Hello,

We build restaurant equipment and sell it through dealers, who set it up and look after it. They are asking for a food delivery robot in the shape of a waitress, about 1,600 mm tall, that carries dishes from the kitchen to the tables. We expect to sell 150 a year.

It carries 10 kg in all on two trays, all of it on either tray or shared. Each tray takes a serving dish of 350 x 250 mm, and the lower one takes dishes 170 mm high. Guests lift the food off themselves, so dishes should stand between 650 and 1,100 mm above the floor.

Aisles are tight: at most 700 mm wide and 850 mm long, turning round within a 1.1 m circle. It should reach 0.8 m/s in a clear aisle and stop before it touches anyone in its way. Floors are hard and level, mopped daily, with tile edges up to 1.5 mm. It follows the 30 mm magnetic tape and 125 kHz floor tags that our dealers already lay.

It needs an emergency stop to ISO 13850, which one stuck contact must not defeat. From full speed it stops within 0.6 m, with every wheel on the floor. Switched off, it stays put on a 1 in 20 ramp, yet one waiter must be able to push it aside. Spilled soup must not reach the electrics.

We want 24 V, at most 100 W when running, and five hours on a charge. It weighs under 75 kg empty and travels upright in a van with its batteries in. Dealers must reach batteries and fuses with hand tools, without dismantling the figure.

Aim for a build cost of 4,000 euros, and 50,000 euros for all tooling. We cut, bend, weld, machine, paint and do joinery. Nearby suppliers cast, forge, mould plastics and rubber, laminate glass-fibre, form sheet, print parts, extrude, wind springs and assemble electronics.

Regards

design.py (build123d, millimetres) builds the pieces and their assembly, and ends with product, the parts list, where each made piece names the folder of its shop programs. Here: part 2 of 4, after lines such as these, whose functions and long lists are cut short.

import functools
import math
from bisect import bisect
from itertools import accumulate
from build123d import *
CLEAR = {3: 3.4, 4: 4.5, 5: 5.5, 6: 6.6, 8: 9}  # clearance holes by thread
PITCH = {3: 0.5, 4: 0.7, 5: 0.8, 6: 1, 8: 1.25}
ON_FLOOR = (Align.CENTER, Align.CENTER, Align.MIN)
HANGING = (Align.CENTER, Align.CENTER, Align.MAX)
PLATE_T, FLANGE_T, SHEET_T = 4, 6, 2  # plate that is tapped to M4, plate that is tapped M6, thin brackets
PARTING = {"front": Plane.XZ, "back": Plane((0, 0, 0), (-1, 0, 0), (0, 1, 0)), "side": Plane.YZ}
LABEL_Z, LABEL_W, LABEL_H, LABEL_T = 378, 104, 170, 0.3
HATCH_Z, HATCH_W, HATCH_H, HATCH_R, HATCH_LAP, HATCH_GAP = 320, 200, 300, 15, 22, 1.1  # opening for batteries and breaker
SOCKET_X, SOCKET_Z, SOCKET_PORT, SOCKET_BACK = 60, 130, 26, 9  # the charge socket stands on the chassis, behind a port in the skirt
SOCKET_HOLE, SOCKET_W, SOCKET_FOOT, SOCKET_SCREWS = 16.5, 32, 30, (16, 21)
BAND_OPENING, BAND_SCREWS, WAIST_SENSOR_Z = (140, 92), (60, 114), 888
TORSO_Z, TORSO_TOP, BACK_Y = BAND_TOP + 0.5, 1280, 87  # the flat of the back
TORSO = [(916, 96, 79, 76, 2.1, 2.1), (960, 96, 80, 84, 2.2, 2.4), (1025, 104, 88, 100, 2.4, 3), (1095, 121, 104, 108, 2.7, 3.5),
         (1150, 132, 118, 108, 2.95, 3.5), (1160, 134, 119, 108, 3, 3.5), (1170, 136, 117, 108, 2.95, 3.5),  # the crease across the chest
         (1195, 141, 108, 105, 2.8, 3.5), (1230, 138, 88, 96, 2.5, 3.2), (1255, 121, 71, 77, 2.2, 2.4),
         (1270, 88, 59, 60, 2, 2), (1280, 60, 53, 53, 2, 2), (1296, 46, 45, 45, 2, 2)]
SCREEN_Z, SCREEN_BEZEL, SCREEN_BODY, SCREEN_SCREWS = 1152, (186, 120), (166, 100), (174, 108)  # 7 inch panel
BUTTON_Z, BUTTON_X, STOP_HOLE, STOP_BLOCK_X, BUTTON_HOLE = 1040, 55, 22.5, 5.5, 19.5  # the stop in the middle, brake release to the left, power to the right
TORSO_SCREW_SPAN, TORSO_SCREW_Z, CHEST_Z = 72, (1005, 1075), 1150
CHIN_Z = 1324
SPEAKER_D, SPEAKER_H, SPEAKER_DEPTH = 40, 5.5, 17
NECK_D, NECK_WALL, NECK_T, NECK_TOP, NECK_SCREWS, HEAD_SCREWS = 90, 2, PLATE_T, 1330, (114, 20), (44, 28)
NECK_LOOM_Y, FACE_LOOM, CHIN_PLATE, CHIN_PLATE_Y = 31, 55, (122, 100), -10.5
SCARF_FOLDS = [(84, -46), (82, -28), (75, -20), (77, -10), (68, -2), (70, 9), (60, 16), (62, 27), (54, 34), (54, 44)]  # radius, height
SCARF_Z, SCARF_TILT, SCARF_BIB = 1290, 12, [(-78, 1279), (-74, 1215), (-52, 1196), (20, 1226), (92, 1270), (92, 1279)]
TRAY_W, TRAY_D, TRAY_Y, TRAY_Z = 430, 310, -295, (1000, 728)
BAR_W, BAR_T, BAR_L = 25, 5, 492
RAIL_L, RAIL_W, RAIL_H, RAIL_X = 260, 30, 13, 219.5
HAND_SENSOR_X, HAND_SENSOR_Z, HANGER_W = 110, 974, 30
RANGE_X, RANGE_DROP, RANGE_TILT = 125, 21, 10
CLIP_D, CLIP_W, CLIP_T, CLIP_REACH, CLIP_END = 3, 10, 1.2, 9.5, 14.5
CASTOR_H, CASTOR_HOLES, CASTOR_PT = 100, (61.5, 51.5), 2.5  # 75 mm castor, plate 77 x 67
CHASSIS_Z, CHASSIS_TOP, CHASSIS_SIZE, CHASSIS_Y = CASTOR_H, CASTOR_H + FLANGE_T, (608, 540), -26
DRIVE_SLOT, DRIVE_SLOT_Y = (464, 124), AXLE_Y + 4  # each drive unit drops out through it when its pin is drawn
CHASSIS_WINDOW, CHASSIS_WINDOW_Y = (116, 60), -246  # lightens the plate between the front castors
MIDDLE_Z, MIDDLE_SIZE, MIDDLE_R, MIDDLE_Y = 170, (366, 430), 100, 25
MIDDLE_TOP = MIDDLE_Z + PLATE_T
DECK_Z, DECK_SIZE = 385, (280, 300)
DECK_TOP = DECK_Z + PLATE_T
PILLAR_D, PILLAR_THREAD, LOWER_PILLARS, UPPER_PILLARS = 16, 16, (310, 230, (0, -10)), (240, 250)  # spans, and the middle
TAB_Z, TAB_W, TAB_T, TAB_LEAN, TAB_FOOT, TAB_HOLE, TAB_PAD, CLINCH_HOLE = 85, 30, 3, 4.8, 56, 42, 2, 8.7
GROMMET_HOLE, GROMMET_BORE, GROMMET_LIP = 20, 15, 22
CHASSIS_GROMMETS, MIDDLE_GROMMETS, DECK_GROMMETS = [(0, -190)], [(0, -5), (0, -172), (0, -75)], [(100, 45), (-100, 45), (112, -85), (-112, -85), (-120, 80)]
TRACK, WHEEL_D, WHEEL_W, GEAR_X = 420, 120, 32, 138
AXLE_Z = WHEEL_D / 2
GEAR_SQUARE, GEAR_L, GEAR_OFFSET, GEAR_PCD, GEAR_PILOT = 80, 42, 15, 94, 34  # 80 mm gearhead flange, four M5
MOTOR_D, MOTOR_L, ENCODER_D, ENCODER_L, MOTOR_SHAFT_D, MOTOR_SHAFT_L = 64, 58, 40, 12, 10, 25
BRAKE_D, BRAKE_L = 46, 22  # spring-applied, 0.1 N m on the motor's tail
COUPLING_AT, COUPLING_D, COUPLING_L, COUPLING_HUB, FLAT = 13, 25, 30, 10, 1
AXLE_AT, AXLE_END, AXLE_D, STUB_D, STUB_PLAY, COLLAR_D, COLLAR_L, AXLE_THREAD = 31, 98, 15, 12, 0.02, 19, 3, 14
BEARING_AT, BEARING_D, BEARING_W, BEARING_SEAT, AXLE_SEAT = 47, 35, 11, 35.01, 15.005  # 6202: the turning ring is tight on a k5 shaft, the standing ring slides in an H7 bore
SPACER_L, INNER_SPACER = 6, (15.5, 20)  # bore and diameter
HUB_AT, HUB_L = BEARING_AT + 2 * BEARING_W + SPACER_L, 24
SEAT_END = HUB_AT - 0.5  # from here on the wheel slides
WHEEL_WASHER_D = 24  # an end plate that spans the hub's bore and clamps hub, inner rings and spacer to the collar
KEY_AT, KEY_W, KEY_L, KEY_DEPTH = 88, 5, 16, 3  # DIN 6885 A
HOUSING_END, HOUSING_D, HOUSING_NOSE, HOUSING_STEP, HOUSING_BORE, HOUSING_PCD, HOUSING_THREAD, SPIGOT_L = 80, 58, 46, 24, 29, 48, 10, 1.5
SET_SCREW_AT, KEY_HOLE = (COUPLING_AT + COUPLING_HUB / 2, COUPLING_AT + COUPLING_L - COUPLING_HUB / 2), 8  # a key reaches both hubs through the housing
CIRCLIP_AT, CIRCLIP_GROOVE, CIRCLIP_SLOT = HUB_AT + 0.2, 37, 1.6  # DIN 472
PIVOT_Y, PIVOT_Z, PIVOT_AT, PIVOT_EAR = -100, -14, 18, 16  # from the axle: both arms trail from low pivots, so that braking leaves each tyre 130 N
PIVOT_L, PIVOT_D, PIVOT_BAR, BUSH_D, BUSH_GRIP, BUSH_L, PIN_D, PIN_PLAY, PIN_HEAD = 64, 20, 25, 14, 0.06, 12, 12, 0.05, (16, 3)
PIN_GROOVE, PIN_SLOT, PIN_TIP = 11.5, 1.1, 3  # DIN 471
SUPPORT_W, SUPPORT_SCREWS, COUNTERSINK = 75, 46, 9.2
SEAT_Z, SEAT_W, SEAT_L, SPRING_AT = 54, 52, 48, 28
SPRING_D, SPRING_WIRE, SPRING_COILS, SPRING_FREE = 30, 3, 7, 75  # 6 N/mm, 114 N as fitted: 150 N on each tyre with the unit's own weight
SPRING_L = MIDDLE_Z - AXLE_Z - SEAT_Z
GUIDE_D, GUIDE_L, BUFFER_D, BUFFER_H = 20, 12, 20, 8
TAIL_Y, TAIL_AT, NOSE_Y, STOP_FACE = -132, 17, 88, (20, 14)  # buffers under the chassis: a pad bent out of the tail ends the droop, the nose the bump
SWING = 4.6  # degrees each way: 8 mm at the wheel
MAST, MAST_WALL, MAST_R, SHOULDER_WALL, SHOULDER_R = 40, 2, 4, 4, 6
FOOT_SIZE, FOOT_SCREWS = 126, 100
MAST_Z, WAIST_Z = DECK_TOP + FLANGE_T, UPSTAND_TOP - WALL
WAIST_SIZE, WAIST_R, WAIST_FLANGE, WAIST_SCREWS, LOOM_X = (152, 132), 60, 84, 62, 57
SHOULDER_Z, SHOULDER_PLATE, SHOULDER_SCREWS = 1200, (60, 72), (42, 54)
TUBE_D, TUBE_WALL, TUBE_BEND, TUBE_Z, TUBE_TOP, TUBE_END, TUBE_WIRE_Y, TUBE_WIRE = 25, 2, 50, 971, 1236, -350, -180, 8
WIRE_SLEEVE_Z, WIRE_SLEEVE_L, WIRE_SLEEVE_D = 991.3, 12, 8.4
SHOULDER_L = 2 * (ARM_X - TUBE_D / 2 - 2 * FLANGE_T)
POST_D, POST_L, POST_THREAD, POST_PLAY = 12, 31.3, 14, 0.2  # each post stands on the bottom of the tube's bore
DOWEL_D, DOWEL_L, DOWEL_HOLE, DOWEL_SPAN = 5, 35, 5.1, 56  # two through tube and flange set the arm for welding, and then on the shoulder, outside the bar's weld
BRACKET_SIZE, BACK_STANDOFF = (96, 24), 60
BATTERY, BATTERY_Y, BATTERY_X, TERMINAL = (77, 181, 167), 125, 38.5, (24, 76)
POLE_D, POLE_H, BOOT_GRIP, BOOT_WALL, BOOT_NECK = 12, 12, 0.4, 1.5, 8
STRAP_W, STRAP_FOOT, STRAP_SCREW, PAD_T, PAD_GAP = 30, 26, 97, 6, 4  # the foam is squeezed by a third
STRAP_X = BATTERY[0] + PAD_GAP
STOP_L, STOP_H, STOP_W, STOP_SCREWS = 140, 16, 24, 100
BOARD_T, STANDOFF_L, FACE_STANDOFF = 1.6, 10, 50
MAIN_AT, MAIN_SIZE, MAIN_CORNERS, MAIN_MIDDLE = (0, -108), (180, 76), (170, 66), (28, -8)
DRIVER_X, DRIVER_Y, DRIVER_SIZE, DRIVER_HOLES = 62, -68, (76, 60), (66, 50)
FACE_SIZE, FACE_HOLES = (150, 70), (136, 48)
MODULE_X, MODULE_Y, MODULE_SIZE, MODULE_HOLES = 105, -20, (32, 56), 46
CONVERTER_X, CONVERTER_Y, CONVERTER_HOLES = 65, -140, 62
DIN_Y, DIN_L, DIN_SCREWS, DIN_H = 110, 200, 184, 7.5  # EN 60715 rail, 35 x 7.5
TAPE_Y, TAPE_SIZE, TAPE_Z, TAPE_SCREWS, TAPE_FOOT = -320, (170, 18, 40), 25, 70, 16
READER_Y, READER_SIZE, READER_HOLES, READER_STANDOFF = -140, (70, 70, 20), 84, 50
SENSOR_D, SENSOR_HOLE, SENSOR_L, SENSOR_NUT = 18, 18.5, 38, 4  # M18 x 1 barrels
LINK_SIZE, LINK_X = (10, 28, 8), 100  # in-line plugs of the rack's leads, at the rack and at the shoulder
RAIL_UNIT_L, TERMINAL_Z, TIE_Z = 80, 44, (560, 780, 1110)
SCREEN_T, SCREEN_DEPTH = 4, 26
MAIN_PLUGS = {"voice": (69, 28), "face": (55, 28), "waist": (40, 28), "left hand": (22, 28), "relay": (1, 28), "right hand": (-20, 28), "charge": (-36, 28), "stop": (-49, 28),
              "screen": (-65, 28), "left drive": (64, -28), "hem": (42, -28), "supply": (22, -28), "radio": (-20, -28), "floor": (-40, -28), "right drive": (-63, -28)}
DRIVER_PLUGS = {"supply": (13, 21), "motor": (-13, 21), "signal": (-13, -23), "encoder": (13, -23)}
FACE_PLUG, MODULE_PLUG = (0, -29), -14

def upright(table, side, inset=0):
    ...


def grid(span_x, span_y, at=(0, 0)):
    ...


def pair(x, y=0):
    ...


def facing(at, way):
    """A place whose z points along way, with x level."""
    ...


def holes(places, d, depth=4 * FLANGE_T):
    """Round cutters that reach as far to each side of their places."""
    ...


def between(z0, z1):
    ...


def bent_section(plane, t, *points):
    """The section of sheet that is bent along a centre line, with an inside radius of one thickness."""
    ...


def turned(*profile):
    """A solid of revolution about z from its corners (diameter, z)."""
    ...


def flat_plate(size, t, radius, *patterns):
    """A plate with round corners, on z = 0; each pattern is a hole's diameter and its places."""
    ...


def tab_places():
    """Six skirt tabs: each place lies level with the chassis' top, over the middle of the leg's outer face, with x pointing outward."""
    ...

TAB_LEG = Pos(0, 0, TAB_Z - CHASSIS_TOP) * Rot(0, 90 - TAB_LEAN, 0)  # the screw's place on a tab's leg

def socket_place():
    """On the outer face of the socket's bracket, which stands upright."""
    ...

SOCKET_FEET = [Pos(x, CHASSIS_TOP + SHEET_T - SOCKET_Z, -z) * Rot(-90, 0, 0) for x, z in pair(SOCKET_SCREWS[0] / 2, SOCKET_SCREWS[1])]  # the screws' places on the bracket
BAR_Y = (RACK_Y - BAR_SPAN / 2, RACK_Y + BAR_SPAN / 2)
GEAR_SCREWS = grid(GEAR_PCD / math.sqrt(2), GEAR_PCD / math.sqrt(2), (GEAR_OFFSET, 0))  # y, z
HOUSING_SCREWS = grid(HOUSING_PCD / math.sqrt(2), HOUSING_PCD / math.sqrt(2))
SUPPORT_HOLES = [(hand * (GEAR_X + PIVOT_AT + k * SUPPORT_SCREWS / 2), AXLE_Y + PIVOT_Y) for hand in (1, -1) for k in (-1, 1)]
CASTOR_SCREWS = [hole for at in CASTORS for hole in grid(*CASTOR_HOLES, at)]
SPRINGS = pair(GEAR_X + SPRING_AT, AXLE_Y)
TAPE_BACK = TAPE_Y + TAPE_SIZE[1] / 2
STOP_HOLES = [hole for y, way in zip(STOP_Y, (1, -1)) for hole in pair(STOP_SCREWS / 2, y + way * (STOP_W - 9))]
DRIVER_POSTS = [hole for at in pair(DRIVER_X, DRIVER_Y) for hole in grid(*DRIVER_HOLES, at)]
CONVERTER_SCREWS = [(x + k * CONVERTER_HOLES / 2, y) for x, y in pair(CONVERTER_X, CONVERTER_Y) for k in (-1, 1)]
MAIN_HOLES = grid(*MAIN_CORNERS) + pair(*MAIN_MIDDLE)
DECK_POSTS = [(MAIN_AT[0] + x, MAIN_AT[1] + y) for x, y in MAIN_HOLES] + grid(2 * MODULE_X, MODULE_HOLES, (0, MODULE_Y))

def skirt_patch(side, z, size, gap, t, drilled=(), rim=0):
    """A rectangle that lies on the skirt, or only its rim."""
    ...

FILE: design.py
def make_tray_rail():
    """An angle whose heel lies along y."""
    t = SHEET_T
    with BuildPart() as rail:
        extrude(bent_section(Plane.XZ, t, (-RAIL_W, t / 2), (-t / 2, t / 2), (-t / 2, RAIL_H)), RAIL_L / 2, both=True)
    return rail.part


def make_sensor_hanger():
    drop = TRAY_Z[0] - HAND_SENSOR_Z
    with BuildPart() as hanger:
        with BuildSketch():
            Circle(HANGER_W / 2)
            Rectangle(HANGER_W, drop, align=(Align.CENTER, Align.MIN))
            Circle(SENSOR_HOLE / 2, mode=Mode.SUBTRACT)
        extrude(amount=SHEET_T)
    return hanger.part


RANGE_FACE = Rot(90 + RANGE_TILT, 0, 0) * Pos(0, -RANGE_DROP, 0)  # the sensor's place on its hanger


def make_range_hanger():
    """The foot lies under the bar, on z = 0, and the leg leans back from the bar's front edge on y = 0."""
    t = SHEET_T
    toe = (RANGE_FACE * Pos(0, -HANGER_W / 2, -t / 2)).position
    heel = toe.Y + (toe.Z + t / 2) * math.tan(math.radians(RANGE_TILT))
    with BuildPart() as hanger:
        extrude(bent_section(Plane.YZ, t, (BAR_W, -t / 2), (heel, -t / 2), (toe.Y, toe.Z)), HANGER_W / 2, both=True)
        fillet(hanger.edges().filter_by(lambda edge: edge.length < t + 0.1).group_by(Axis.Z)[0], 12)
        add(holes([RANGE_FACE], SENSOR_HOLE, 3 * t), mode=Mode.SUBTRACT)
    return hanger.part


# ---- Chassis


def make_chassis_plate():
    spots = lambda places: [(round(place.position.X, 2), round(place.position.Y, 2)) for place in places]
    patterns = [(8, CASTOR_SCREWS), (6, SUPPORT_HOLES + spots(spread(tab_places(), [(-TAB_HOLE, 0)]))), (CLEAR[8], grid(*LOWER_PILLARS)), (GROMMET_HOLE, CHASSIS_GROMMETS),
                (4, pair(TAPE_SCREWS / 2, TAPE_BACK + TAPE_FOOT) + pair(READER_HOLES / 2, READER_Y) + spots(socket_place() * foot for foot in SOCKET_FEET))]
    with BuildPart() as plate:
        with BuildSketch():
            with Locations((0, CHASSIS_Y)):
                SlotOverall(*CHASSIS_SIZE, rotation=90)
            for size, y in ((DRIVE_SLOT, DRIVE_SLOT_Y), (CHASSIS_WINDOW, CHASSIS_WINDOW_Y)):
                with Locations((0, y)):
                    RectangleRounded(*size, 8, mode=Mode.SUBTRACT)
            for d, places in patterns:
                with Locations(*places):
                    Circle(d / 2, mode=Mode.SUBTRACT)
        extrude(amount=FLANGE_T)
    return plate.part


def make_middle_deck():
    """Its origin is its own middle, a little behind the mast."""
    patterns = [(CLEAR[8], grid(*LOWER_PILLARS) + grid(*UPPER_PILLARS)), (CLEAR[6], SPRINGS),
                (4, STOP_HOLES + pair(STRAP_SCREW, BATTERY_Y) + CONVERTER_SCREWS), (3, DRIVER_POSTS), (GROMMET_HOLE, MIDDLE_GROMMETS)]
    return flat_plate(MIDDLE_SIZE, PLATE_T, MIDDLE_R, *[(d, [(x, y - MIDDLE_Y) for x, y in places]) for d, places in patterns])


def make_top_deck():
    return flat_plate(DECK_SIZE, PLATE_T, 20, (CLEAR[8], grid(*UPPER_PILLARS) + grid(FOOT_SCREWS, FOOT_SCREWS)), (4, pair(DIN_SCREWS / 2, DIN_Y)),
                      (3, DECK_POSTS), (GROMMET_HOLE, DECK_GROMMETS))


def tapped_rod(d, length, m, depths):
    """Round bar on z = 0, with chamfers, and a blind thread in its upper and lower end."""
    with BuildPart() as rod:
        Cylinder(d / 2, length, align=ON_FLOOR)
        chamfer(rod.edges().filter_by(GeomType.CIRCLE), 0.5)
        for end, depth in zip((Pos(0, 0, length), Rot(180, 0, 0)), depths):
            add(end * blind_thread(m, depth), mode=Mode.SUBTRACT)
    return rod.part


def tap_drill(m, depth):
    """Diameter and full depth of the hole for a blind thread."""
    return round(m - PITCH[m] + 0.01, 1), depth + math.ceil(3 * PITCH[m])


def blind_thread(m, depth):
    """A tapped hole down from z = 0, with the drill's point."""
    core, deep = tap_drill(m, depth)
    return turned((0, 0), (m, 0), (m, -depth), (core, -depth), (core, -deep), (0, -deep - core / 2 / math.tan(math.radians(59))))


def make_lower_pillar():
    return tapped_rod(PILLAR_D, MIDDLE_Z - CHASSIS_TOP, 8, [PILLAR_THREAD] * 2)


def make_upper_pillar():
    return tapped_rod(PILLAR_D, DECK_Z - MIDDLE_TOP, 8, [PILLAR_THREAD] * 2)


def make_skirt_tab():
    """The leg hangs over the chassis' rim and leans with the skirt; the slot in the foot takes up the shell's scatter."""
    on_leg = lambda z: (TAB_LEG * Pos(z, 0, -TAB_T / 2)).position
    toe, middle = on_leg(12), on_leg(0)
    heel = middle.X + (middle.Z - TAB_T / 2) * math.tan(math.radians(TAB_LEAN))
    with BuildPart() as tab:
        extrude(bent_section(Plane.XZ, TAB_T, (-TAB_FOOT, TAB_T / 2), (heel, TAB_T / 2), (toe.X, toe.Z)), TAB_W / 2, both=True)
        add(holes([TAB_LEG], CLINCH_HOLE), mode=Mode.SUBTRACT)
        with BuildSketch():
            with Locations((-TAB_HOLE, 0)):
                SlotCenterToCenter(4, CLEAR[6])
        extrude(amount=TAB_T, mode=Mode.SUBTRACT)
    return tab.part


def make_battery_strap():
    t = SHEET_T
    top, leg, toe = BATTERY[2] + PAD_GAP + t / 2, STRAP_X + t / 2, STRAP_X + STRAP_FOOT
    with BuildPart() as strap:
        section = bent_section(Plane.XZ, t, (-toe, t / 2), (-leg, t / 2), (-leg, top), (leg, top), (leg, t / 2), (toe, t / 2))
        extrude(section, STRAP_W / 2, both=True)
        add(holes(pair(STRAP_SCREW), CLEAR[4]), mode=Mode.SUBTRACT)
    return strap.part


def make_battery_pad():
    return flat_plate((2 * BATTERY[0] - 6, STRAP_W), PAD_T, 3)


def make_battery_stop():
    """An angle with its back on y = 0; the slots set it against the batteries."""
    t = SHEET_T
    with BuildPart() as stop:
        extrude(bent_section(Plane.YZ, t, (STOP_W, t / 2), (t / 2, t / 2), (t / 2, STOP_H)), STOP_L / 2, both=True)
        with BuildSketch():
            with Locations(*pair(STOP_SCREWS / 2, STOP_W - 9)):
                SlotCenterToCenter(4, CLEAR[4], rotation=90)
        extrude(amount=t, mode=Mode.SUBTRACT)
    return stop.part


def make_socket_bracket():
    """The leg's outer face lies on z = 0, round the socket."""
    t, floor = SHEET_T, CHASSIS_TOP - SOCKET_Z + SHEET_T / 2
    with BuildPart() as bracket:
        extrude(bent_section(Plane.YZ, t, (SOCKET_W / 2, -t / 2), (floor, -t / 2), (floor, -SOCKET_FOOT)), SOCKET_W / 2, both=True)
        add(holes([(0, 0)], SOCKET_HOLE) + holes(SOCKET_FEET, CLEAR[4]), mode=Mode.SUBTRACT)
    return bracket.part


TAPE_DROP = CHASSIS_Z - TAPE_Z - TAPE_SIZE[2] / 2  # from the chassis down to the sensor's screws


def make_tape_bracket():
    """Aluminium, to keep iron from the sensor; the slots set its height."""
    t = SHEET_T
    with BuildPart() as bracket:
        extrude(bent_section(Plane.YZ, t, (TAPE_FOOT + 8, -t / 2), (t / 2, -t / 2), (t / 2, -TAPE_DROP - 12)), TAPE_SCREWS / 2 + 10, both=True)
        add(holes(pair(TAPE_SCREWS / 2, TAPE_FOOT), CLEAR[4]), mode=Mode.SUBTRACT)
        with BuildSketch(Plane.XZ):
            with Locations(*pair(TAPE_SCREWS / 2, -TAPE_DROP)):
                SlotCenterToCenter(8, CLEAR[4], rotation=90)
        extrude(amount=-t, mode=Mode.SUBTRACT)
    return bracket.part


# ---- Drive unit


def meets_buffer(y, angle, below=0):
    """The point (y, z) of the swing arm that comes level with the buffers' faces, or so far below them, at y, when the arm has swung by angle."""
    pivot = Vector(PIVOT_Y, PIVOT_Z)
    point = pivot + (Vector(y, CHASSIS_Z - BUFFER_H - below - AXLE_Z) - pivot).rotate(Axis.Z, -angle)
    return point.X, point.Y


@functools.cache
def make_swing_arm_left():
    """Motor wall with a tail ahead of the pivot and a nose behind; the spring's seat and the tail's pad are bent outward. Origin: the axle, on the gearhead's face."""
    t, (long, deep) = PLATE_T, STOP_FACE
    top, low, rear, cheek = SEAT_Z - 2 * t, -GEAR_SQUARE / 2 - 4, GEAR_OFFSET + GEAR_SQUARE / 2 + 3, PIVOT_EAR + 1
    tail, tip, ear = (meets_buffer(y, -SWING, below) for y, below in ((TAIL_Y - long / 2, 2 * t), (TAIL_Y - long / 2, 3 * t), (PIVOT_Y, 2 * t)))
    pad = Pos(0, *meets_buffer(TAIL_Y, -SWING)) * Rot(SWING, 0, 0)
    nose, root = meets_buffer(NOSE_Y + long / 2, SWING), meets_buffer(rear, SWING)
    with BuildPart() as arm:
        with BuildSketch(Plane.YZ) as wall:
            corners = [(-32, low), (rear, low), (nose[0], nose[1] - deep), nose, root, (root[0], top), (-SEAT_W / 2 - 10, top), (-SEAT_W, ear[1]), ear,
                       tail, tip, (PIVOT_Y - cheek, ear[1] - 2 * deep), (PIVOT_Y - cheek, PIVOT_Z - cheek / 2), (PIVOT_Y - cheek / 2, PIVOT_Z - cheek)]
            Polygon(*corners, align=None)
            fillet([v for v in wall.vertices() if min(math.dist((v.X, v.Y), corner) for corner in (ear, tail)) > 0.01], 3)
            with Locations((PIVOT_Y, PIVOT_Z)):
                Circle(PIVOT_D / 2 + 0.1, mode=Mode.SUBTRACT)
            Circle(GEAR_PILOT / 2 + 0.1, mode=Mode.SUBTRACT)
            with Locations(*GEAR_SCREWS):
                Circle(CLEAR[5] / 2, mode=Mode.SUBTRACT)
        extrude(amount=t)
        extrude(bent_section(Plane.XZ, t, (t / 2, top - 1), (t / 2, SEAT_Z - t / 2), (SEAT_L, SEAT_Z - t / 2)), SEAT_W / 2, both=True)
        extrude(pad * bent_section(Plane.XZ, t, (t / 2, -2 * t - 1), (t / 2, -t / 2), (TAIL_AT + long / 2, -t / 2)), long / 2, both=True)
        add(holes([(SPRING_AT, 0, SEAT_Z)], CLEAR[6]), mode=Mode.SUBTRACT)
        with Locations(*[facing((0, y, z), (-1, 0, 0)) for y, z in HOUSING_SCREWS]):
            CounterSinkHole(CLEAR[4] / 2, COUNTERSINK / 2, t, 90)
    return arm.part


def make_swing_arm_right():
    with BuildPart() as arm:
        add(make_swing_arm_left())
        mirror(about=Plane.YZ, mode=Mode.REPLACE)
    return arm.part


PIVOT_STEP = PIVOT_L / 2 - PIVOT_AT + PLATE_T  # from the tube's inner end to its shoulder


def make_pivot_tube():
    """Its shoulder stops on the swing arm's outer face, and holds it square for welding."""
    with BuildPart() as tube:
        Cylinder(PIVOT_D / 2, PIVOT_STEP, align=ON_FLOOR)
        with Locations((0, 0, PIVOT_STEP)):
            Cylinder(PIVOT_BAR / 2, PIVOT_L - PIVOT_STEP, align=ON_FLOOR)
        Hole(BUSH_D / 2)
        rims = tube.edges().filter_by(GeomType.CIRCLE).group_by(Axis.Z)
        chamfer(rims[0] + rims[-1], 0.5)
    return tube.part


def make_pivot_support():
    """A fork on z = 0, which hangs under the chassis; both eyes are reamed in line after bending."""
    t, eye = PLATE_T, CHASSIS_Z - AXLE_Z - PIVOT_Z
    x = SUPPORT_W / 2 - t / 2
    with BuildPart() as support:
        extrude(bent_section(Plane.XZ, t, (-x, eye + PIVOT_EAR), (-x, t / 2), (x, t / 2), (x, eye + PIVOT_EAR)), PIVOT_EAR, both=True)
        fillet(support.edges().filter_by(Axis.X).group_by(Axis.Z)[-1], 12)
        add(holes([facing((0, 0, eye), (1, 0, 0))], PIN_D, 2 * SUPPORT_W) + holes(pair(SUPPORT_SCREWS / 2), CLEAR[6]), mode=Mode.SUBTRACT)
    return support.part


PIN_CLIP = SUPPORT_W + 0.6  # from under the head to the groove


def make_pivot_pin():
    """The head stands on z = 0."""
    d, (head, high), tip = PIN_D - PIN_PLAY, PIN_HEAD, -PIN_CLIP - PIN_SLOT - PIN_TIP
    with BuildPart() as pin:
        add(turned((0, tip), (d - 1.6, tip), (d, tip + 0.8), (d, 0), (head, 0), (head, high - 0.5), (head - 1, high), (0, high)))
        add(turned((PIN_GROOVE, -PIN_CLIP), (head, -PIN_CLIP), (head, -PIN_CLIP - PIN_SLOT), (PIN_GROOVE, -PIN_CLIP - PIN_SLOT)), mode=Mode.SUBTRACT)
    return pin.part


def make_spring_guide():
    with BuildPart() as guide:
        Cylinder(GUIDE_D / 2, GUIDE_L, align=ON_FLOOR)
        chamfer(guide.edges().filter_by(GeomType.CIRCLE), 1)
        Hole(3)
    return guide.part


def make_spring():
    with BuildPart() as spring:
        Cylinder(SPRING_D / 2, SPRING_L, align=ON_FLOOR)
        Hole(SPRING_D / 2 - SPRING_WIRE)
    return spring.part


def make_bearing_housing():
    """It closes round the coupling and carries both bearings in one bore; z is the station along the axle."""
    root, spigot = PLATE_T - SPIGOT_L, GEAR_PILOT
    with BuildPart() as housing:
        add(turned((0, root), (spigot - 1, root), (spigot, root + 0.5), (spigot, PLATE_T), (HOUSING_D - 1, PLATE_T), (HOUSING_D, PLATE_T + 0.5), (HOUSING_D, HOUSING_STEP),
                   (HOUSING_NOSE, HOUSING_STEP + 6), (HOUSING_NOSE, HOUSING_END - 1), (HOUSING_NOSE - 2, HOUSING_END), (0, HOUSING_END)))
        add(turned((0, 0), (HOUSING_BORE, 0), (HOUSING_BORE, BEARING_AT), (BEARING_SEAT, BEARING_AT), (BEARING_SEAT, HOUSING_END - 0.8), (BEARING_SEAT + 1.6, HOUSING_END),
                   (0, HOUSING_END)), mode=Mode.SUBTRACT)
        with Locations((0, 0, CIRCLIP_AT)):
            Cylinder(CIRCLIP_GROOVE / 2, CIRCLIP_SLOT, align=ON_FLOOR, mode=Mode.SUBTRACT)
        add([Pos(x, y, PLATE_T) * Rot(180, 0, 0) * blind_thread(4, HOUSING_THREAD) for x, y in HOUSING_SCREWS], mode=Mode.SUBTRACT)
        add(holes([facing((0, 0, z), (1, 0, 0)) for z in SET_SCREW_AT], KEY_HOLE, 2 * HOUSING_D), mode=Mode.SUBTRACT)
    return housing.part


FLAT_AT, FLAT_L = SET_SCREW_AT[1], 7  # the set screw's flat on the axle
KEYWAY = Plane((KEY_DEPTH - AXLE_D / 2, 0, KEY_AT), (0, 0, 1), (-1, 0, 0))


def make_axle():
    """The flat and the keyway both face -x; z is the station along the axle."""
    collar, stub, hub = BEARING_AT - COLLAR_L, STUB_D - STUB_PLAY, AXLE_D - STUB_PLAY
    with BuildPart() as axle:
        add(turned((0, AXLE_AT), (stub - 1, AXLE_AT), (stub, AXLE_AT + 0.5), (stub, collar), (COLLAR_D, collar), (COLLAR_D, BEARING_AT), (AXLE_SEAT, BEARING_AT),
                   (AXLE_SEAT, SEAT_END), (hub, SEAT_END), (hub, AXLE_END - 0.8), (hub - 1.6, AXLE_END), (0, AXLE_END)))
        add(Pos(0, 0, AXLE_END) * blind_thread(5, AXLE_THREAD), mode=Mode.SUBTRACT)
        with Locations((-STUB_D / 2, 0, FLAT_AT)):
            Box(2 * FLAT, STUB_D, FLAT_L, mode=Mode.SUBTRACT)
        with BuildSketch(KEYWAY):
            SlotOverall(KEY_L, KEY_W)
        extrude(amount=KEY_W, mode=Mode.SUBTRACT)
    return axle.part


def make_axle_spacer():
    return make_ring(*INNER_SPACER, SPACER_L)


def make_wheel_washer():
    return make_ring(CLEAR[5], WHEEL_WASHER_D, PLATE_T)


# ---- Mast and arm tubes

LOWER_MAST_L = WAIST_Z - FLANGE_T - MAST_Z
UPPER_MAST_L = SHOULDER_Z - MAST / 2 - WAIST_Z - FLANGE_T
DOWELS = [(0, DOWEL_SPAN / 2), (0, -DOWEL_SPAN / 2)]


def box_tube(length, wall=MAST_WALL, radius=MAST_R, tapped=()):
    with BuildPart() as tube:
        with BuildSketch():
            RectangleRounded(MAST, MAST, radius)
            RectangleRounded(MAST - 2 * wall, MAST - 2 * wall, radius - wall, mode=Mode.SUBTRACT)
        extrude(amount=length)
        for place in tapped:
            add(holes([place], 4, MAST / 2), mode=Mode.SUBTRACT)
    return tube.part


def make_lower_mast():
    return box_tube(LOWER_MAST_L)


def make_upper_mast():
    return box_tube(UPPER_MAST_L)


def make_shoulder_bar():
    """The neck's four threads lie in the +y wall."""
    return box_tube(SHOULDER_L, SHOULDER_WALL, SHOULDER_R, [facing((y, MAST / 2, SHOULDER_L / 2 + x), (0, 1, 0)) for x, y in grid(*NECK_SCREWS)])


def make_mast_foot():
    return flat_plate((FOOT_SIZE, FOOT_SIZE), FLANGE_T, 12, (CLEAR[8], grid(FOOT_SCREWS, FOOT_SCREWS)), (20, [(0, 0)]))


def make_waist_plate():
    return flat_plate(WAIST_SIZE, FLANGE_T, WAIST_R, (6, grid(WAIST_SCREWS, WAIST_SCREWS)), (4, grid(*BAND_SCREWS)), (20, [(0, 0)]), (GROMMET_HOLE, pair(LOOM_X)))


def make_waist_flange():
    return flat_plate((WAIST_FLANGE, WAIST_FLANGE), FLANGE_T, 10, (CLEAR[6], grid(WAIST_SCREWS, WAIST_SCREWS)), (20, [(0, 0)]))


def make_shoulder_plate():
    return flat_plate(SHOULDER_PLATE, FLANGE_T, 9, (6, grid(*SHOULDER_SCREWS)), (12, [(0, 0)]), (DOWEL_HOLE, DOWELS))


def make_arm_flange():
    return flat_plate(SHOULDER_PLATE, FLANGE_T, 9, (CLEAR[6], grid(*SHOULDER_SCREWS)), (DOWEL_D, DOWELS))


def make_torso_bracket():
    return flat_plate(BRACKET_SIZE, PLATE_T, 6, (CLEAR[6], pair(TORSO_SCREW_SPAN / 2)))


def make_arm_tube():
    """Down from the shoulder and forward to the hand; the origin is the elbow's corner."""
    with BuildPart() as tube:
        with BuildLine():
            FilletPolyline((0, 0, TUBE_TOP - TUBE_Z), (0, 0, 0), (0, TUBE_END, 0), radius=TUBE_BEND)
        with BuildSketch(Plane.XY.offset(TUBE_TOP - TUBE_Z)):
            Circle(TUBE_D / 2)
            Circle(TUBE_D / 2 - TUBE_WALL, mode=Mode.SUBTRACT)
        sweep()
        add(holes([(0, y, TUBE_D / 2) for y in BAR_Y], POST_D + POST_PLAY, TUBE_D) + holes([(0, TUBE_WIRE_Y, TUBE_D / 2)], TUBE_WIRE, TUBE_D), mode=Mode.SUBTRACT)
        add(holes([facing((0, 0, SHOULDER_Z - TUBE_Z + z), (1, 0, 0)) for _, z in DOWELS], DOWEL_HOLE, 2 * TUBE_D), mode=Mode.SUBTRACT)
    return tube.part


def make_arm_post():
    return tapped_rod(POST_D, POST_L, 6, [POST_THREAD])


# ---- Circuit boards


def make_main_board():
    return flat_plate(MAIN_SIZE, BOARD_T, 3, (3.2, MAIN_HOLES))


def make_driver_board():
    return flat_plate(DRIVER_SIZE, BOARD_T, 3, (3.2, grid(*DRIVER_HOLES)))


def make_face_board():
    return flat_plate(FACE_SIZE, BOARD_T, 3, (3.2, grid(*FACE_HOLES)))


# ---- Standard parts

# Screws that clamp metal to metal are set with medium thread lock; those that pass through ABS have a nylon patch or a lock nut instead
FASTENERS = {
    "Castor screw": "ISO7380 M8x10", "Pillar screw": "ISO4762 M8x16", "Tab screw": "ISO7380 M6x10", "Support screw": "ISO7380 M6x10",
    "Guide screw": "ISO4762 M6x12", "Housing screw, thread lock": "ISO10642 M4x12", "Motor screw": "ISO4762 M5x12", "Wheel screw, thread lock": "ISO4762 M5x12",
    "Coupling screw": "ISO4026 M4x6", "Bracket screw": "ISO7380 M4x8", "Reader screw": "ISO7380 M4x8", "Converter screw": "ISO7380 M4x8", "Rail screw": "ISO7380 M4x8",
    "Battery screw": "ISO7380 M4x6", "Board screw": "ISO7045 M3x6", "Socket screw": "ISO7380 M4x8", "Helmet screw": "ISO7380 M3x8",
    "Mast screw": "ISO4762 M8x20", "Mast nut": "ISO10511 M8", "Waist screw": "ISO4762 M6x12", "Band screw": "ISO7380 M4x10",
    "Skirt screw": "ISO7380 M6x16", "Hatch screw": "ISO7380 M4x16", "Shoulder screw": "ISO4762 M6x12", "Neck screw": "ISO7380 M4x8",
    "Chest screw": "ISO4762 M6x16", "Back screw": "ISO7380 M6x12", "Screen screw": "ISO7380 M3x12", "Screen nut": "ISO10511 M3",
    "Head screw": "ISO7380 M4x8", "Visor screw": "ISO7380 M3x12", "Visor nut": "ISO10511 M3", "Ear screw": "ISO4762 M3x10",
    "Rack screw": "ISO7380 M6x20", "Chest insert": "INSERT M6x10", "Standoff screw": "ISO4762 M6x12", "Seam screw": "ISO7380 M4x12", "Seam insert": "INSERT M4x8",
    "Clip screw": "ISO7380 M4x12", "Clip nut": "ISO10511 M4",
}
# By thread: head diameter or width across flats, height, key
FASTENER_SIZES = {
    "ISO4762": {3: (5.5, 3, 2.5), 5: (8.5, 5, 4), 6: (10, 6, 5), 8: (13, 8, 6)},
    "ISO7380": {3: (5.7, 1.65, 2), 4: (7.6, 2.2, 2.5), 6: (10.5, 3.3, 4), 8: (14, 4.4, 5)},
    "ISO7045": {3: (5.6, 2.4, 2)}, "ISO10642": {4: (9, 2.5, 2.5)}, "ISO4026": {4: (4, 0, 2)},
    "ISO10511": {3: (5.5, 4, 0), 4: (7, 5, 0), 8: (13, 9.2, 0)}, "INSERT": {4: (5, 0, 0), 6: (7, 0, 0)},
}


@functools.cache
def make_fastener(name):
    standard, size = FASTENERS[name].split(" M")
    m, length = (*map(int, size.split("x")), 0)[:2]
    d, high, key = FASTENER_SIZES[standard][m]
    shank = [(0, -length), (0.8 * m, -length), (m, 0.1 * m - length)]
    with BuildPart() as part:
        if standard == "ISO10511":
            with BuildSketch():
                RegularPolygon(d / 2, 6, major_radius=False)
            extrude(amount=0.82 * m)
            Cylinder(0.47 * d, high, align=ON_FLOOR)
            Hole(m / 2)
        elif standard == "INSERT":
            add(turned((m, 0), (m, -length), (d, -length), (d, 0)))
        else:
            head = {"ISO4762": [(m, 0), (d, 0), (d, 0.9 * high), (0.9 * d, high)], "ISO10642": [(m, -high), (d, 0)], "ISO4026": [(m, 0)]}.get(
                standard, [(m, 0), (d, 0), (d, 0.2 * high), (0.8 * d, 0.7 * high), (0.5 * d, high)])
            add(turned(*shank, *head, (0, head[-1][1])))
            with BuildSketch(Plane.XY.offset(head[-1][1])):
                if standard == "ISO7045":
                    Rectangle(key + 0.6, 0.7)
                    Rectangle(0.7, key + 0.6)
                else:
                    RegularPolygon(key / 2, 6, major_radius=False)
            extrude(amount=-0.55 * key, mode=Mode.SUBTRACT)
    return part.part


def make_ring(bore, d, t):
    """A washer, or one ring of a bearing."""
    with BuildPart() as ring:
        Cylinder(d / 2, t, align=ON_FLOOR)
        Hole(bore / 2)
    return ring.part


def make_circlip(bore, d, t, gap):
    with BuildPart() as clip:
        add(make_ring(bore, d, t))
        Box(gap, d, 2 * t, align=(Align.CENTER, Align.MAX, Align.CENTER), mode=Mode.SUBTRACT)
    return clip.part


def make_turned_unit(*profile):
    with BuildPart() as unit:
        add(turned(*profile))
    return unit.part


def make_grommet(t, bore=GROMMET_BORE, hole=GROMMET_HOLE, lip=GROMMET_LIP):
    return make_turned_unit((bore, -t - 2), (lip, -t - 2), (lip, -t), (hole, -t), (hole, 0), (lip, 0), (lip, 2), (bore, 2))


def make_lead_clip():
    """A P-clip, drawn closed on z = 0 round its screw; the lead runs along y, at -x."""
    r = CLIP_D / 2 + CLIP_T
    with BuildPart() as clip:
        with BuildSketch(Plane.XZ):
            with Locations((-CLIP_REACH, 0)):
                Rectangle(CLIP_END, 2 * CLIP_T, align=(Align.MIN, Align.MIN))
            with Locations((-CLIP_REACH, r)):
                Circle(r)
                Circle(CLIP_D / 2, mode=Mode.SUBTRACT)
        extrude(amount=CLIP_W / 2, both=True)
        fillet(clip.edges().filter_by(Axis.Z).group_by(Axis.X)[-1], 0.4 * CLIP_W)
        Hole(CLEAR[4] / 2)
    return clip.part


def make_pole_boot():
    """Over a pole whose top lies on z = 0; the neck grips the lead."""
    d = POLE_D + 2 * BOOT_WALL
    return make_turned_unit((POLE_D - BOOT_GRIP, -POLE_H), (d, -POLE_H), (d, BOOT_WALL), (LEAD_D + 2 * BOOT_WALL, BOOT_NECK / 2), (LEAD_D + 2 * BOOT_WALL, BOOT_NECK), (LEAD_D, BOOT_NECK),
                            (LEAD_D, 0), (POLE_D - BOOT_GRIP, 0))


def make_wire_sleeve():
    """The flange stands on z = 0."""
    return make_turned_unit((5, -WIRE_SLEEVE_L), (WIRE_SLEEVE_D, -WIRE_SLEEVE_L), (WIRE_SLEEVE_D, 0), (11, 0), (11, 1.5), (5, 1.5))

def make_bush():
    """The flange stands on z = 0."""
    return make_turned_unit((PIN_D, 1 - BUSH_L), (BUSH_D + BUSH_GRIP, 1 - BUSH_L), (BUSH_D + BUSH_GRIP, 0), (PIVOT_D, 0), (PIVOT_D, 1), (PIN_D, 1))


def make_buffer():
    return make_turned_unit((0, 0), (BUFFER_D, 0), (16.8, -BUFFER_H), (0, -BUFFER_H))


def make_clinch_nut():
    return make_turned_unit((6, -0.9), (CLINCH_HOLE, -0.9), (CLINCH_HOLE, 0), (11, 0), (11, 4), (6, 4))


def make_rivet_nut():
    return make_turned_unit((4, -10), (5.9, -10), (5.9, 0), (9, 0), (9, HATCH_GAP), (4.7, HATCH_GAP), (4.7, -5.5), (4, -5.5))


@functools.cache
def make_standoff(m, length, flats, stud, male=True):
    """Tapped at the top; below it has a stud, or is tapped too."""
    with BuildPart() as standoff:
        Cylinder(0.59 * flats, length, align=ON_FLOOR)
        chamfer(standoff.edges().filter_by(GeomType.CIRCLE), 0.08 * flats)
        with BuildSketch():
            RegularPolygon(flats / 2, 6, major_radius=False, rotation=30)
        extrude(amount=length, mode=Mode.INTERSECT)
        with Locations((0, 0, length)):
            Cylinder(m / 2, stud, align=HANGING, mode=Mode.SUBTRACT)
        if male:
            Cylinder(m / 2 - 0.65 * PITCH[m], 1.5 * PITCH[m], align=HANGING)  # undercut
            with Locations((0, 0, -1.5 * PITCH[m])):
                Cylinder(m / 2, stud - 1.5 * PITCH[m], align=HANGING)
            chamfer(standoff.edges().group_by(Axis.Z)[0], 0.6 * PITCH[m])
        else:
            Cylinder(m / 2, stud, align=ON_FLOOR, mode=Mode.SUBTRACT)
    return standoff.part


def make_ring_nut(m, flats, t):
    with BuildPart() as nut:
        with BuildSketch():
            RegularPolygon(flats / 2, 6, major_radius=False)
            Circle(m / 2, mode=Mode.SUBTRACT)
        extrude(amount=t)
    return nut.part


def make_dowel():
    with BuildPart() as dowel:
        Cylinder(DOWEL_D / 2, DOWEL_L, align=ON_FLOOR)
        chamfer(dowel.edges().filter_by(GeomType.CIRCLE), 0.5)
    return dowel.part


def make_key():
    with BuildPart() as key:
        with BuildSketch():
            SlotOverall(KEY_L, KEY_W)
        extrude(amount=KEY_W)
    return key.part


# ---- Bought drive parts


def make_gearmotor():
    """Spur gearhead and motor; the face lies on z = 0 and the output on the z axis."""
    with BuildPart() as motor:
        with BuildSketch():
            with Locations((0, GEAR_OFFSET)):
                RectangleRounded(GEAR_SQUARE, GEAR_SQUARE, 5)
        extrude(amount=-GEAR_L)
        with Locations((0, GEAR_OFFSET, 0)):
            Cylinder(MOTOR_D / 2, GEAR_L + MOTOR_L, align=HANGING)
            fillet(motor.edges().sort_by(Axis.Z)[0], 4)
        with Locations(*[(x, GEAR_OFFSET, 12 - GEAR_L - MOTOR_L) for x in (-MOTOR_D / 2, MOTOR_D / 2)]):
            Cylinder(6, 8, rotation=(0, 90, 0))  # brush caps
        Cylinder(GEAR_PILOT / 2, 2, align=ON_FLOOR)
        Hole(MOTOR_SHAFT_D / 2 + 0.03, 20)
        with Locations(*[(z, y) for y, z in GEAR_SCREWS]):
            Hole(2.5, 12)
    return motor.part


def make_motor_brake():
    """On the motor's tail, with the encoder behind it. Its springs hold the motor whenever its coil is dead."""
    with BuildPart() as brake:
        with Locations((0, GEAR_OFFSET, -GEAR_L - MOTOR_L)):
            Cylinder(BRAKE_D / 2, BRAKE_L, align=HANGING)
            chamfer(brake.edges().sort_by(Axis.Z)[0], 1)
            Cylinder(ENCODER_D / 2, BRAKE_L + ENCODER_L, align=HANGING)
    return brake.part


def make_gearmotor_shaft():
    with BuildPart() as shaft:
        add(turned((0, -19.9), (MOTOR_SHAFT_D, -19.9), (MOTOR_SHAFT_D, MOTOR_SHAFT_L - 0.5), (MOTOR_SHAFT_D - 1, MOTOR_SHAFT_L), (0, MOTOR_SHAFT_L)))
        with Locations((-MOTOR_SHAFT_D / 2, 0, MOTOR_SHAFT_L)):
            Box(2 * FLAT, MOTOR_SHAFT_D, 32, mode=Mode.SUBTRACT)
    return shaft.part


def coupling_jaws(turn, z):
    """Two jaws of 45 degrees."""
    section = Face(Wire.make_polygon([(7, 0, z), (COUPLING_D / 2, 0, z), (COUPLING_D / 2, 0, z + 9), (7, 0, z + 9)]))
    return [Rot(0, 0, turn + k) * Solid.revolve(section, 45, Axis.Z) for k in (-22.5, 157.5)]


def make_coupling_hub(bore, outer):
    """The motor's hub starts on z = 0; the outer hub, on the axle, faces it. The set screw comes from -x."""
    start = (COUPLING_L - COUPLING_HUB) * outer
    with BuildPart() as hub:
        add(turned((bore, start), (COUPLING_D, start), (COUPLING_D, start + COUPLING_HUB), (bore, start + COUPLING_HUB)))
        add(coupling_jaws(90 * outer, COUPLING_HUB + outer))
        add(holes([facing((-COUPLING_D / 2, 0, start + COUPLING_HUB / 2), (1, 0, 0))], 4, COUPLING_D), mode=Mode.SUBTRACT)
    return hub.part


SET_SCREW_THREADS = [{"male": False, "d": 4, "pitch": PITCH[4], "from": [-COUPLING_D / 2, 0, z], "to": [-bore / 2, 0, z]}
                     for bore, z in ((MOTOR_SHAFT_D, COUPLING_HUB / 2), (STUB_D, COUPLING_L - COUPLING_HUB / 2))]


def make_coupling_spider():
    with BuildPart() as spider:
        add(turned((STUB_D + 0.4, COUPLING_HUB), (COUPLING_D, COUPLING_HUB), (COUPLING_D, COUPLING_L - COUPLING_HUB), (STUB_D + 0.4, COUPLING_L - COUPLING_HUB)))
        add([jaw for turn in (0, 90) for z in (COUPLING_HUB - 1, COUPLING_HUB + 2) for jaw in coupling_jaws(turn, z)], mode=Mode.SUBTRACT)
    return spider.part


WHEEL_AT, TYRE_T = TRACK / 2 - GEAR_X, 9


def make_wheel_centre():
    """Dished over the bearing housing; z is the station along the axle."""
    inner, outer, rim, web = WHEEL_AT - WHEEL_W / 2, WHEEL_AT + WHEEL_W / 2, WHEEL_D - 2 * TYRE_T, HOUSING_END + 2
    with BuildPart() as wheel:
        add(turned((AXLE_D, HUB_AT), (21, HUB_AT), (21, web), (rim - 8, web), (rim - 8, inner), (rim, inner), (rim, outer), (34, outer), (28, HUB_AT + HUB_L),
                   (AXLE_D, HUB_AT + HUB_L)))
        with Locations((-AXLE_D / 2, 0, KEY_AT)):
            Box(4.6, KEY_W, 2 * HUB_L, mode=Mode.SUBTRACT)
        with Locations((0, 0, web)):
            with PolarLocations(33, 6):
                Hole(8)
    return wheel.part


def make_tyre():
    with BuildPart() as tyre:
        with Locations((0, 0, WHEEL_AT)):
            Cylinder(WHEEL_D / 2, WHEEL_W)
        fillet(tyre.edges().filter_by(GeomType.CIRCLE), 5)
        Hole(WHEEL_D / 2 - TYRE_T)
    return tyre.part


CASTOR_D = 75  # wheel diameter
CASTOR_W = 25  # tread width
CASTOR_PL = 77  # plate length
CASTOR_PW = 67  # plate width
CASTOR_HOLE = 8.2  # bolt hole
CASTOR_OFF = 30  # axle behind the swivel axis
CASTOR_HUB = 32  # hub length, between the fork's legs
CASTOR_AXLE = 8  # axle bolt
CASTOR_T = 2.5  # fork sheet thickness
CASTOR_RACE = 50  # diameter of the swivel bearing
CASTOR_RH = 9  # height of the swivel bearing


def make_castor_plate():
    with BuildPart() as plate:
        with Locations((0, 0, -CASTOR_PT / 2)):
            Box(CASTOR_PL, CASTOR_PW, CASTOR_PT)
        fillet(plate.edges().filter_by(Axis.Z), 2.5 * CASTOR_PT)
        with GridLocations(*CASTOR_HOLES, 2, 2):
            Hole(CASTOR_HOLE / 2)
        with Locations((0, 0, -CASTOR_PT)):  # upper ball race
            Cone(0.36 * CASTOR_RACE, 0.46 * CASTOR_RACE, 0.45 * CASTOR_RH, rotation=(180, 0, 0), align=(Align.CENTER, Align.CENTER, Align.MIN))
        floor = CASTOR_PT + CASTOR_RH + CASTOR_T
        Cylinder(CASTOR_AXLE / 2 + 1, floor + 0.4, align=HANGING)  # king pin, riveted under the fork
        with Locations((0, 0, -floor - 0.2)):
            Cone(0.8 * CASTOR_AXLE + 1, 0.6 * CASTOR_AXLE, 0.3 * CASTOR_AXLE, rotation=(180, 0, 0), align=(Align.CENTER, Align.CENTER, Align.MIN))
        Cylinder(0.8 * CASTOR_AXLE, CASTOR_PT, mode=Mode.SUBTRACT)  # the pin's head lies sunk in the plate
    return plate.part


def make_castor_fork():
    top, axle = -CASTOR_PT - CASTOR_RH, CASTOR_D / 2 - CASTOR_H
    with BuildPart() as fork:
        with BuildSketch(Plane.YZ):  # bent sheet: a crown and two legs
            with Locations((0, top - CASTOR_H)):
                RectangleRounded(CASTOR_HUB + 2 * CASTOR_T, 2 * CASTOR_H, 2.5 * CASTOR_T)
                RectangleRounded(CASTOR_HUB, 2 * CASTOR_H - 2 * CASTOR_T, 1.5 * CASTOR_T, mode=Mode.SUBTRACT)
        extrude(amount=2 * CASTOR_D, both=True)
        with BuildSketch(Plane.XZ):  # outline from the side
            with Locations((-CASTOR_OFF, axle)):
                Circle(1.3 * CASTOR_AXLE)
            with Locations((0, top - CASTOR_RH / 2)):
                Rectangle(CASTOR_RACE, CASTOR_RH)
            make_hull()
        extrude(amount=CASTOR_D, both=True, mode=Mode.INTERSECT)
        with Locations((0, 0, top)):  # lower ball race
            Cone(CASTOR_RACE / 2, 0.46 * CASTOR_RACE, 0.5 * CASTOR_RH, align=(Align.CENTER, Align.CENTER, Align.MIN))
        with Locations((0, 0, top)):
            Cylinder(CASTOR_AXLE / 2 + 1.1, 3 * CASTOR_RH, mode=Mode.SUBTRACT)
        with Locations(Location((-CASTOR_OFF, 0, axle), (90, 0, 0))):
            Cylinder(CASTOR_AXLE / 2, CASTOR_HUB + 2 * CASTOR_T + 1.6 * CASTOR_AXLE)
        for side in (-1, 1):  # bolt head and nut
            with BuildSketch(Plane((-CASTOR_OFF, side * (CASTOR_HUB / 2 + CASTOR_T), axle), (1, 0, 0), (0, side, 0))):
                RegularPolygon(0.8 * CASTOR_AXLE, 6, major_radius=False)
            extrude(amount=0.65 * CASTOR_AXLE)
    return fork.part


def make_castor_wheel():
    with BuildPart() as wheel:
        with Locations(Location((-CASTOR_OFF, 0, CASTOR_D / 2 - CASTOR_H), (90, 0, 0))):
            Cylinder(CASTOR_D / 2, CASTOR_W)
        fillet(wheel.edges().filter_by(GeomType.CIRCLE), 0.16 * CASTOR_W)
        for side in (-1, 1):
            with Locations(Location((-CASTOR_OFF, side * CASTOR_W / 2, CASTOR_D / 2 - CASTOR_H), (90, 0, 0))):
                Cylinder(0.38 * CASTOR_D, 0.06 * CASTOR_W, mode=Mode.SUBTRACT)  # the rim lies in from the tread
                Cylinder(0.33 * CASTOR_D, 0.6 * CASTOR_W, mode=Mode.SUBTRACT)
        with Locations(Location((-CASTOR_OFF, 0, CASTOR_D / 2 - CASTOR_H), (90, 0, 0))):
            Cylinder(0.9 * CASTOR_AXLE + 2, CASTOR_HUB - 0.4)
            Cylinder(CASTOR_AXLE / 2 + 0.1, 2 * CASTOR_HUB, mode=Mode.SUBTRACT)
    return wheel.part


# ---- Bought electrics


def make_battery():
    """Both terminals stand in steps at the rear end, toward the hatch."""
    with BuildPart() as battery:
        Box(*BATTERY, align=ON_FLOOR)
        fillet(battery.edges().filter_by(Axis.Z), 4)
        with Locations(*[(x, y, BATTERY[2]) for x, y in pair(*TERMINAL)]):
            Box(30, 30, POLE_H, align=HANGING, mode=Mode.SUBTRACT)
            Cylinder(POLE_D / 2, POLE_H + 1, align=HANGING)
    return battery.part


def rail_section():
    side = [(13.5, 0), (13.5, DIN_H - 1), (17.5, DIN_H - 1), (17.5, DIN_H), (12.5, DIN_H), (12.5, 1)]
    return Plane.YZ * Face(Wire.make_polygon(side + [(-y, z) for y, z in side[::-1]]))


def make_din_rail():
    with BuildPart() as rail:
        extrude(rail_section(), DIN_L / 2, both=True)
        add(holes(pair(DIN_SCREWS / 2), CLEAR[4]), mode=Mode.SUBTRACT)
    return rail.part


def make_rail_unit(width, length, shoulder, high, lever=0):
    """A device that clips on the rail, with a terminal in each end."""
    with BuildPart() as unit:
        with BuildSketch(Plane.YZ):
            side = [(13.7, 4), (length / 2, 4), (length / 2, shoulder), (22, shoulder), (22, high)]
            Polygon(*side, *[(-y, z) for y, z in side[::-1]], (-13.7, DIN_H - 1), (-17.5, DIN_H - 1), (-17.5, DIN_H), (17.5, DIN_H), (17.5, DIN_H - 1), (13.7, DIN_H - 1), align=None)
        extrude(amount=width / 2, both=True)
        with Locations(*[(0, way * (length / 4 + 11), shoulder) for way in (-1, 1)]):
            Hole(2.5, 5)
        if lever:
            with Locations((0, 6, high)):
                Box(width - 6, 8, lever, align=ON_FLOOR)
    return unit.part


def make_converter():
    with BuildPart() as converter:
        add(flat_plate((CONVERTER_HOLES + 12, 32), 3, 5, (CLEAR[4], pair(CONVERTER_HOLES / 2))))
        Box(48, 32, 20, align=ON_FLOOR)
        with Locations(*[(0, y, 20) for y in range(-12, 13, 6)]):
            Box(48, 3, 6, mode=Mode.SUBTRACT)  # fins
    return converter.part


def make_module(can, aerial=0):
    """A small bought board with its screening can and its socket."""
    with BuildPart() as module:
        add(flat_plate(MODULE_SIZE, BOARD_T, 2, (3.2, [(0, -MODULE_HOLES / 2), (0, MODULE_HOLES / 2)])))
        Box(*can, align=ON_FLOOR)
        with Locations((0, MODULE_PLUG)):
            Box(15, 6, 9, align=ON_FLOOR)
        if aerial:
            with Locations((10, 16)):
                Cylinder(4, aerial, align=ON_FLOOR)
    return module.part


TAPE_THREADS = [{"male": False, "d": 4, "pitch": PITCH[4], "from": [x, TAPE_SIZE[1] / 2, TAPE_SIZE[2] / 2], "to": [x, TAPE_SIZE[1] / 2 - 10, TAPE_SIZE[2] / 2]} for x, _ in pair(TAPE_SCREWS / 2)]


def make_tape_sensor():
    with BuildPart() as sensor:
        Box(*TAPE_SIZE, align=ON_FLOOR)
        fillet(sensor.edges().filter_by(Axis.X), 1.5)
        add(holes([facing((x, TAPE_SIZE[1] / 2, TAPE_SIZE[2] / 2), (0, 1, 0)) for x, _ in pair(TAPE_SCREWS / 2)], 4, 20), mode=Mode.SUBTRACT)
    return sensor.part


def make_tag_reader():
    """It hangs from its flange on z = 0."""
    with BuildPart() as reader:
        add(Pos(0, 0, -3) * flat_plate((READER_HOLES + 12, 20), 3, 5, (CLEAR[4], pair(READER_HOLES / 2))))
        with BuildSketch():
            RectangleRounded(*READER_SIZE[:2], 6)
        extrude(amount=-READER_SIZE[2])
    return reader.part


def make_sensor(face):
    """A threaded barrel behind a bezel; face is the diameter of its sunk lens or membrane."""
    return make_turned_unit((0, -SENSOR_L), (SENSOR_D, -SENSOR_L), (SENSOR_D, 0), (22, 0), (22, 2.5), (20, 4), (face, 4), (face, 3), (0, 3))


def make_touch_screen():
    with BuildPart() as screen:
        add(flat_plate(SCREEN_BEZEL, SCREEN_T, 6, (CLEAR[3], grid(*SCREEN_SCREWS))))
        with BuildSketch():
            RectangleRounded(*SCREEN_BODY, 6)
        extrude(amount=-SCREEN_DEPTH)
        with Locations((0, 0, SCREEN_T)):
            Box(154, 86, 2, mode=Mode.SUBTRACT)
    return screen.part


def make_screen_glass():
    with BuildPart() as glass:
        with Locations((0, 0, SCREEN_T - 1)):
            Box(154, 86, 0.8, align=ON_FLOOR)
    return glass.part


def make_speaker():
    """The rim lies on z = 0."""
    return make_turned_unit((0, -1), (34.8, -0.5), (34.8, 0), (SPEAKER_D, 0), (SPEAKER_D, -1.5), (32.6, -3), (17, -3), (17, -SPEAKER_H), (0, -SPEAKER_H))


def make_switch_body():
    return make_turned_unit((0, -30), (17, -30), (17, -16), (19, -16), (19, 0), (22, 0), (21, 2), (14.7, 2), (14.7, -6), (0, -6))


def make_switch_button():
    return make_turned_unit((0, -3.5), (14.5, -3.5), (14.5, 2.3), (0, 2.3))


def make_stop_body():
    return make_turned_unit((0, -13), (22, -13), (22, 0), (29.5, 0), (29.5, 11), (18.2, 11), (18.2, 5), (0, 5))


def make_stop_head():
    with BuildPart() as head:
        with Locations((0, 0, 20)):
            Cylinder(20, 19, align=ON_FLOOR)
        fillet(head.edges().sort_by(Axis.Z)[-1], 9.5)
        with Locations((0, 0, 10)):
            Cylinder(9, 12, align=ON_FLOOR)
    return head.part


def make_stop_contacts():
    with BuildPart() as contacts:
        with Locations((0, 0, -13)):
            Box(29, 29, 8, align=HANGING)
            with Locations(*pair(STOP_BLOCK_X)):
                Box(10, 38, 34, align=HANGING)  # a block for each relay
    return contacts.part


def make_charge_socket():
    """The flange lies behind the panel, on z = 0."""
    with BuildPart() as socket:
        add(turned((0, -7.5), (16, -7.5), (16, -2.5), (19, -2.5), (19, 0), (16, 0), (16, 11.5), (13.2, 11.5), (13.2, 2), (0, 2)))
        with Locations((0, 0, -12)):
            with PolarLocations(3.8, 3):
                Cylinder(1, 21, align=ON_FLOOR)
    return socket.part


def make_link():
    """A plug latched in its socket, along y; the holder's adhesive face lies on z = 0."""
    wide, long, high = LINK_SIZE
    with BuildPart() as link:
        Box(wide, long, high - 2, align=ON_FLOOR)
        with Locations((0, 2, 0)):
            Box(4, 12, high, align=ON_FLOOR)  # latch
    return link.part


def make_cable_tie():
    """Round the mast and the loom at each side."""
    side = [(-MAST / 2 - 9, 12), (-MAST / 2 + 2, MAST / 2), (MAST / 2 - 2, MAST / 2), (MAST / 2 + 9, 12)]
    with BuildPart() as tie:
        with BuildSketch():
            Polygon(*[(x, -y) for x, y in side], *side[::-1], align=None)
            fillet(vertices(), 3)
            inside = face()
            offset(amount=1.2)
            add(inside, mode=Mode.SUBTRACT)
        extrude(amount=4.8)
    return tie.part


# ---- Dress


def make_scarf():
    """Three folds round the neck, a corner that lies on the chest, and the knot behind."""
    with BuildPart() as scarf:
        with BuildSketch(PARTING["front"]):
            Polygon(*SCARF_BIB, align=None)
        extrude(amount=150)
        add(upright(TORSO, "front", -4), mode=Mode.INTERSECT)
        folds = Edge.make_spline([(r, 0, z) for r, z in SCARF_FOLDS])
        ends = [folds @ 1, (0, 0, SCARF_FOLDS[-1][1]), (0, 0, SCARF_FOLDS[0][1]), folds @ 0]
        section = Face(Wire([folds, *(Edge.make_line(a, b) for a, b in zip(ends, ends[1:]))]))
        add(Pos(0, 0, SCARF_Z) * Rot(SCARF_TILT, -SCARF_TILT / 3, 90) * Solid.revolve(section, 360, Axis.Z))
        with Locations((50, 52, SCARF_Z + 12)):
            Sphere(19)
        add(between(CHEST_Z, CHIN_Z - 0.5), mode=Mode.INTERSECT)
        for side in ("front", "back"):
            add(upright(TORSO, side, -0.3) & between(CHEST_Z, TORSO_TOP + 0.3), mode=Mode.SUBTRACT)
        Cylinder(NECK_D / 2, 2 * NECK_TOP, align=ON_FLOOR, mode=Mode.SUBTRACT)
    return scarf.part


def make_label():
    return skirt_patch("front", LABEL_Z, (LABEL_W, LABEL_H), 0.05, LABEL_T)


# ---- Harness. A station is a point, the way the cable runs there, and the body that carries it if that isn't the frame.

UP, DOWN, FORE, AFT, LEFT, RIGHT = (0, 0, 1), (0, 0, -1), (0, -1, 0), (0, 1, 0), (1, 0, 0), (-1, 0, 0)
HANDS = (1, -1)
SIDE_OF = {1: "left", -1: "right"}
LEAD_D, WIRE_D, THIN_D, CORE_D = 3.5, 4, 3, 1.6  # battery lead, signal cable, sensor cable, single core
BOARD_TOP, HEADER_H = STANDOFF_L + BOARD_T, 10.2  # the drivers' supply leads end in a screw plug on top of the header


def cable(d, colour, *stations):
    return {"d": d, "finish": f"{colour} rubber", "through": [[body[0] if body else "frame", [round(c, 1) for c in at], [round(c, 3) for c in Vector(way).normalized()]] for at, way, *body in stations]}


def twin(*stations):
    """A red and a black core side by side."""
    return [cable(CORE_D, colour, *[(Vector(at) + Vector(1, 1, 1) * k, way) for at, way in stations]) for colour, k in (("red", 0.6), ("black", -0.6))]


def reverse(stations):
    return [(at, -Vector(way), *body) for at, way, *body in stations[::-1]]


def rise(x, y, z, *heights):
    """Straight up from a point."""
    return [((x, y, z + h), UP) for h in (0, *heights)]


def main_plug(name, high=22):
    x, y = MAIN_PLUGS[name]
    return rise(MAIN_AT[0] + x, MAIN_AT[1] + y, DECK_TOP + BOARD_TOP, high)


def driver_plug(hand, name):
    x, y = DRIVER_PLUGS[name]
    return rise(hand * DRIVER_X + x, DRIVER_Y + y, MIDDLE_TOP + BOARD_TOP, 22)


def module_plug(hand, x=0):
    return rise(hand * MODULE_X + x, MODULE_Y + MODULE_PLUG, DECK_TOP + STANDOFF_L + 9, 16)


def terminal(x, end, high=34):
    """On a rail device; end is -1 in front and 1 behind."""
    return rise(x, DIN_Y + end * (RAIL_UNIT_L / 4 + 11), DECK_TOP + TERMINAL_Z - 4, high)


def battery_pole(x):
    return rise(x, BATTERY_Y + TERMINAL[1], MIDDLE_TOP + BATTERY[2], BOOT_NECK)


def bow(start, end, high=0):
    """Up from one terminal, over, and down on another."""
    a, b = Vector(start[-1][0]), Vector(end[-1][0])
    across = Vector(b.X - a.X, b.Y - a.Y)
    return [*start, (((a.X + b.X) / 2, (a.Y + b.Y) / 2, max(a.Z, b.Z) + (high or min(across.length / 2, 30))), across), *reverse(end)]


def through(grommet, top, corner, below=20, above=28):
    """Up through a grommet, in one of its four quarters."""
    x, y = grid(6, 6, grommet)[corner]
    return rise(x, y, top - below, below + above)


def up_mast(hand, lane):
    """Under the ties and through the waist plate."""
    x, y = hand * (MAST / 2 + 4), lane * 4.5
    return rise(x, y, TIE_Z[0] - 20, TIE_Z[1] - TIE_Z[0] + 30) + rise(hand * (LOOM_X + 2.2 * (-1) ** lane), y / 2, WAIST_Z - 25, 45) + rise(x, y, TIE_Z[2] - 60, 70)


def up_neck(x):
    return [((x + 28, MAST / 2 + 10, CHEST_Z + 5), (-0.5, 0.4, 1))] + rise(x, NECK_LOOM_Y, SHOULDER_Z + 5, 25) + rise(x, 0, NECK_TOP - 20, 40)


def sensor_tail(place, reach=25):
    """Out of the back of a barrel."""
    inward = -Plane(place).z_dir
    return [(place.position + inward * (SENSOR_L + k), inward) for k in (0, reach)]
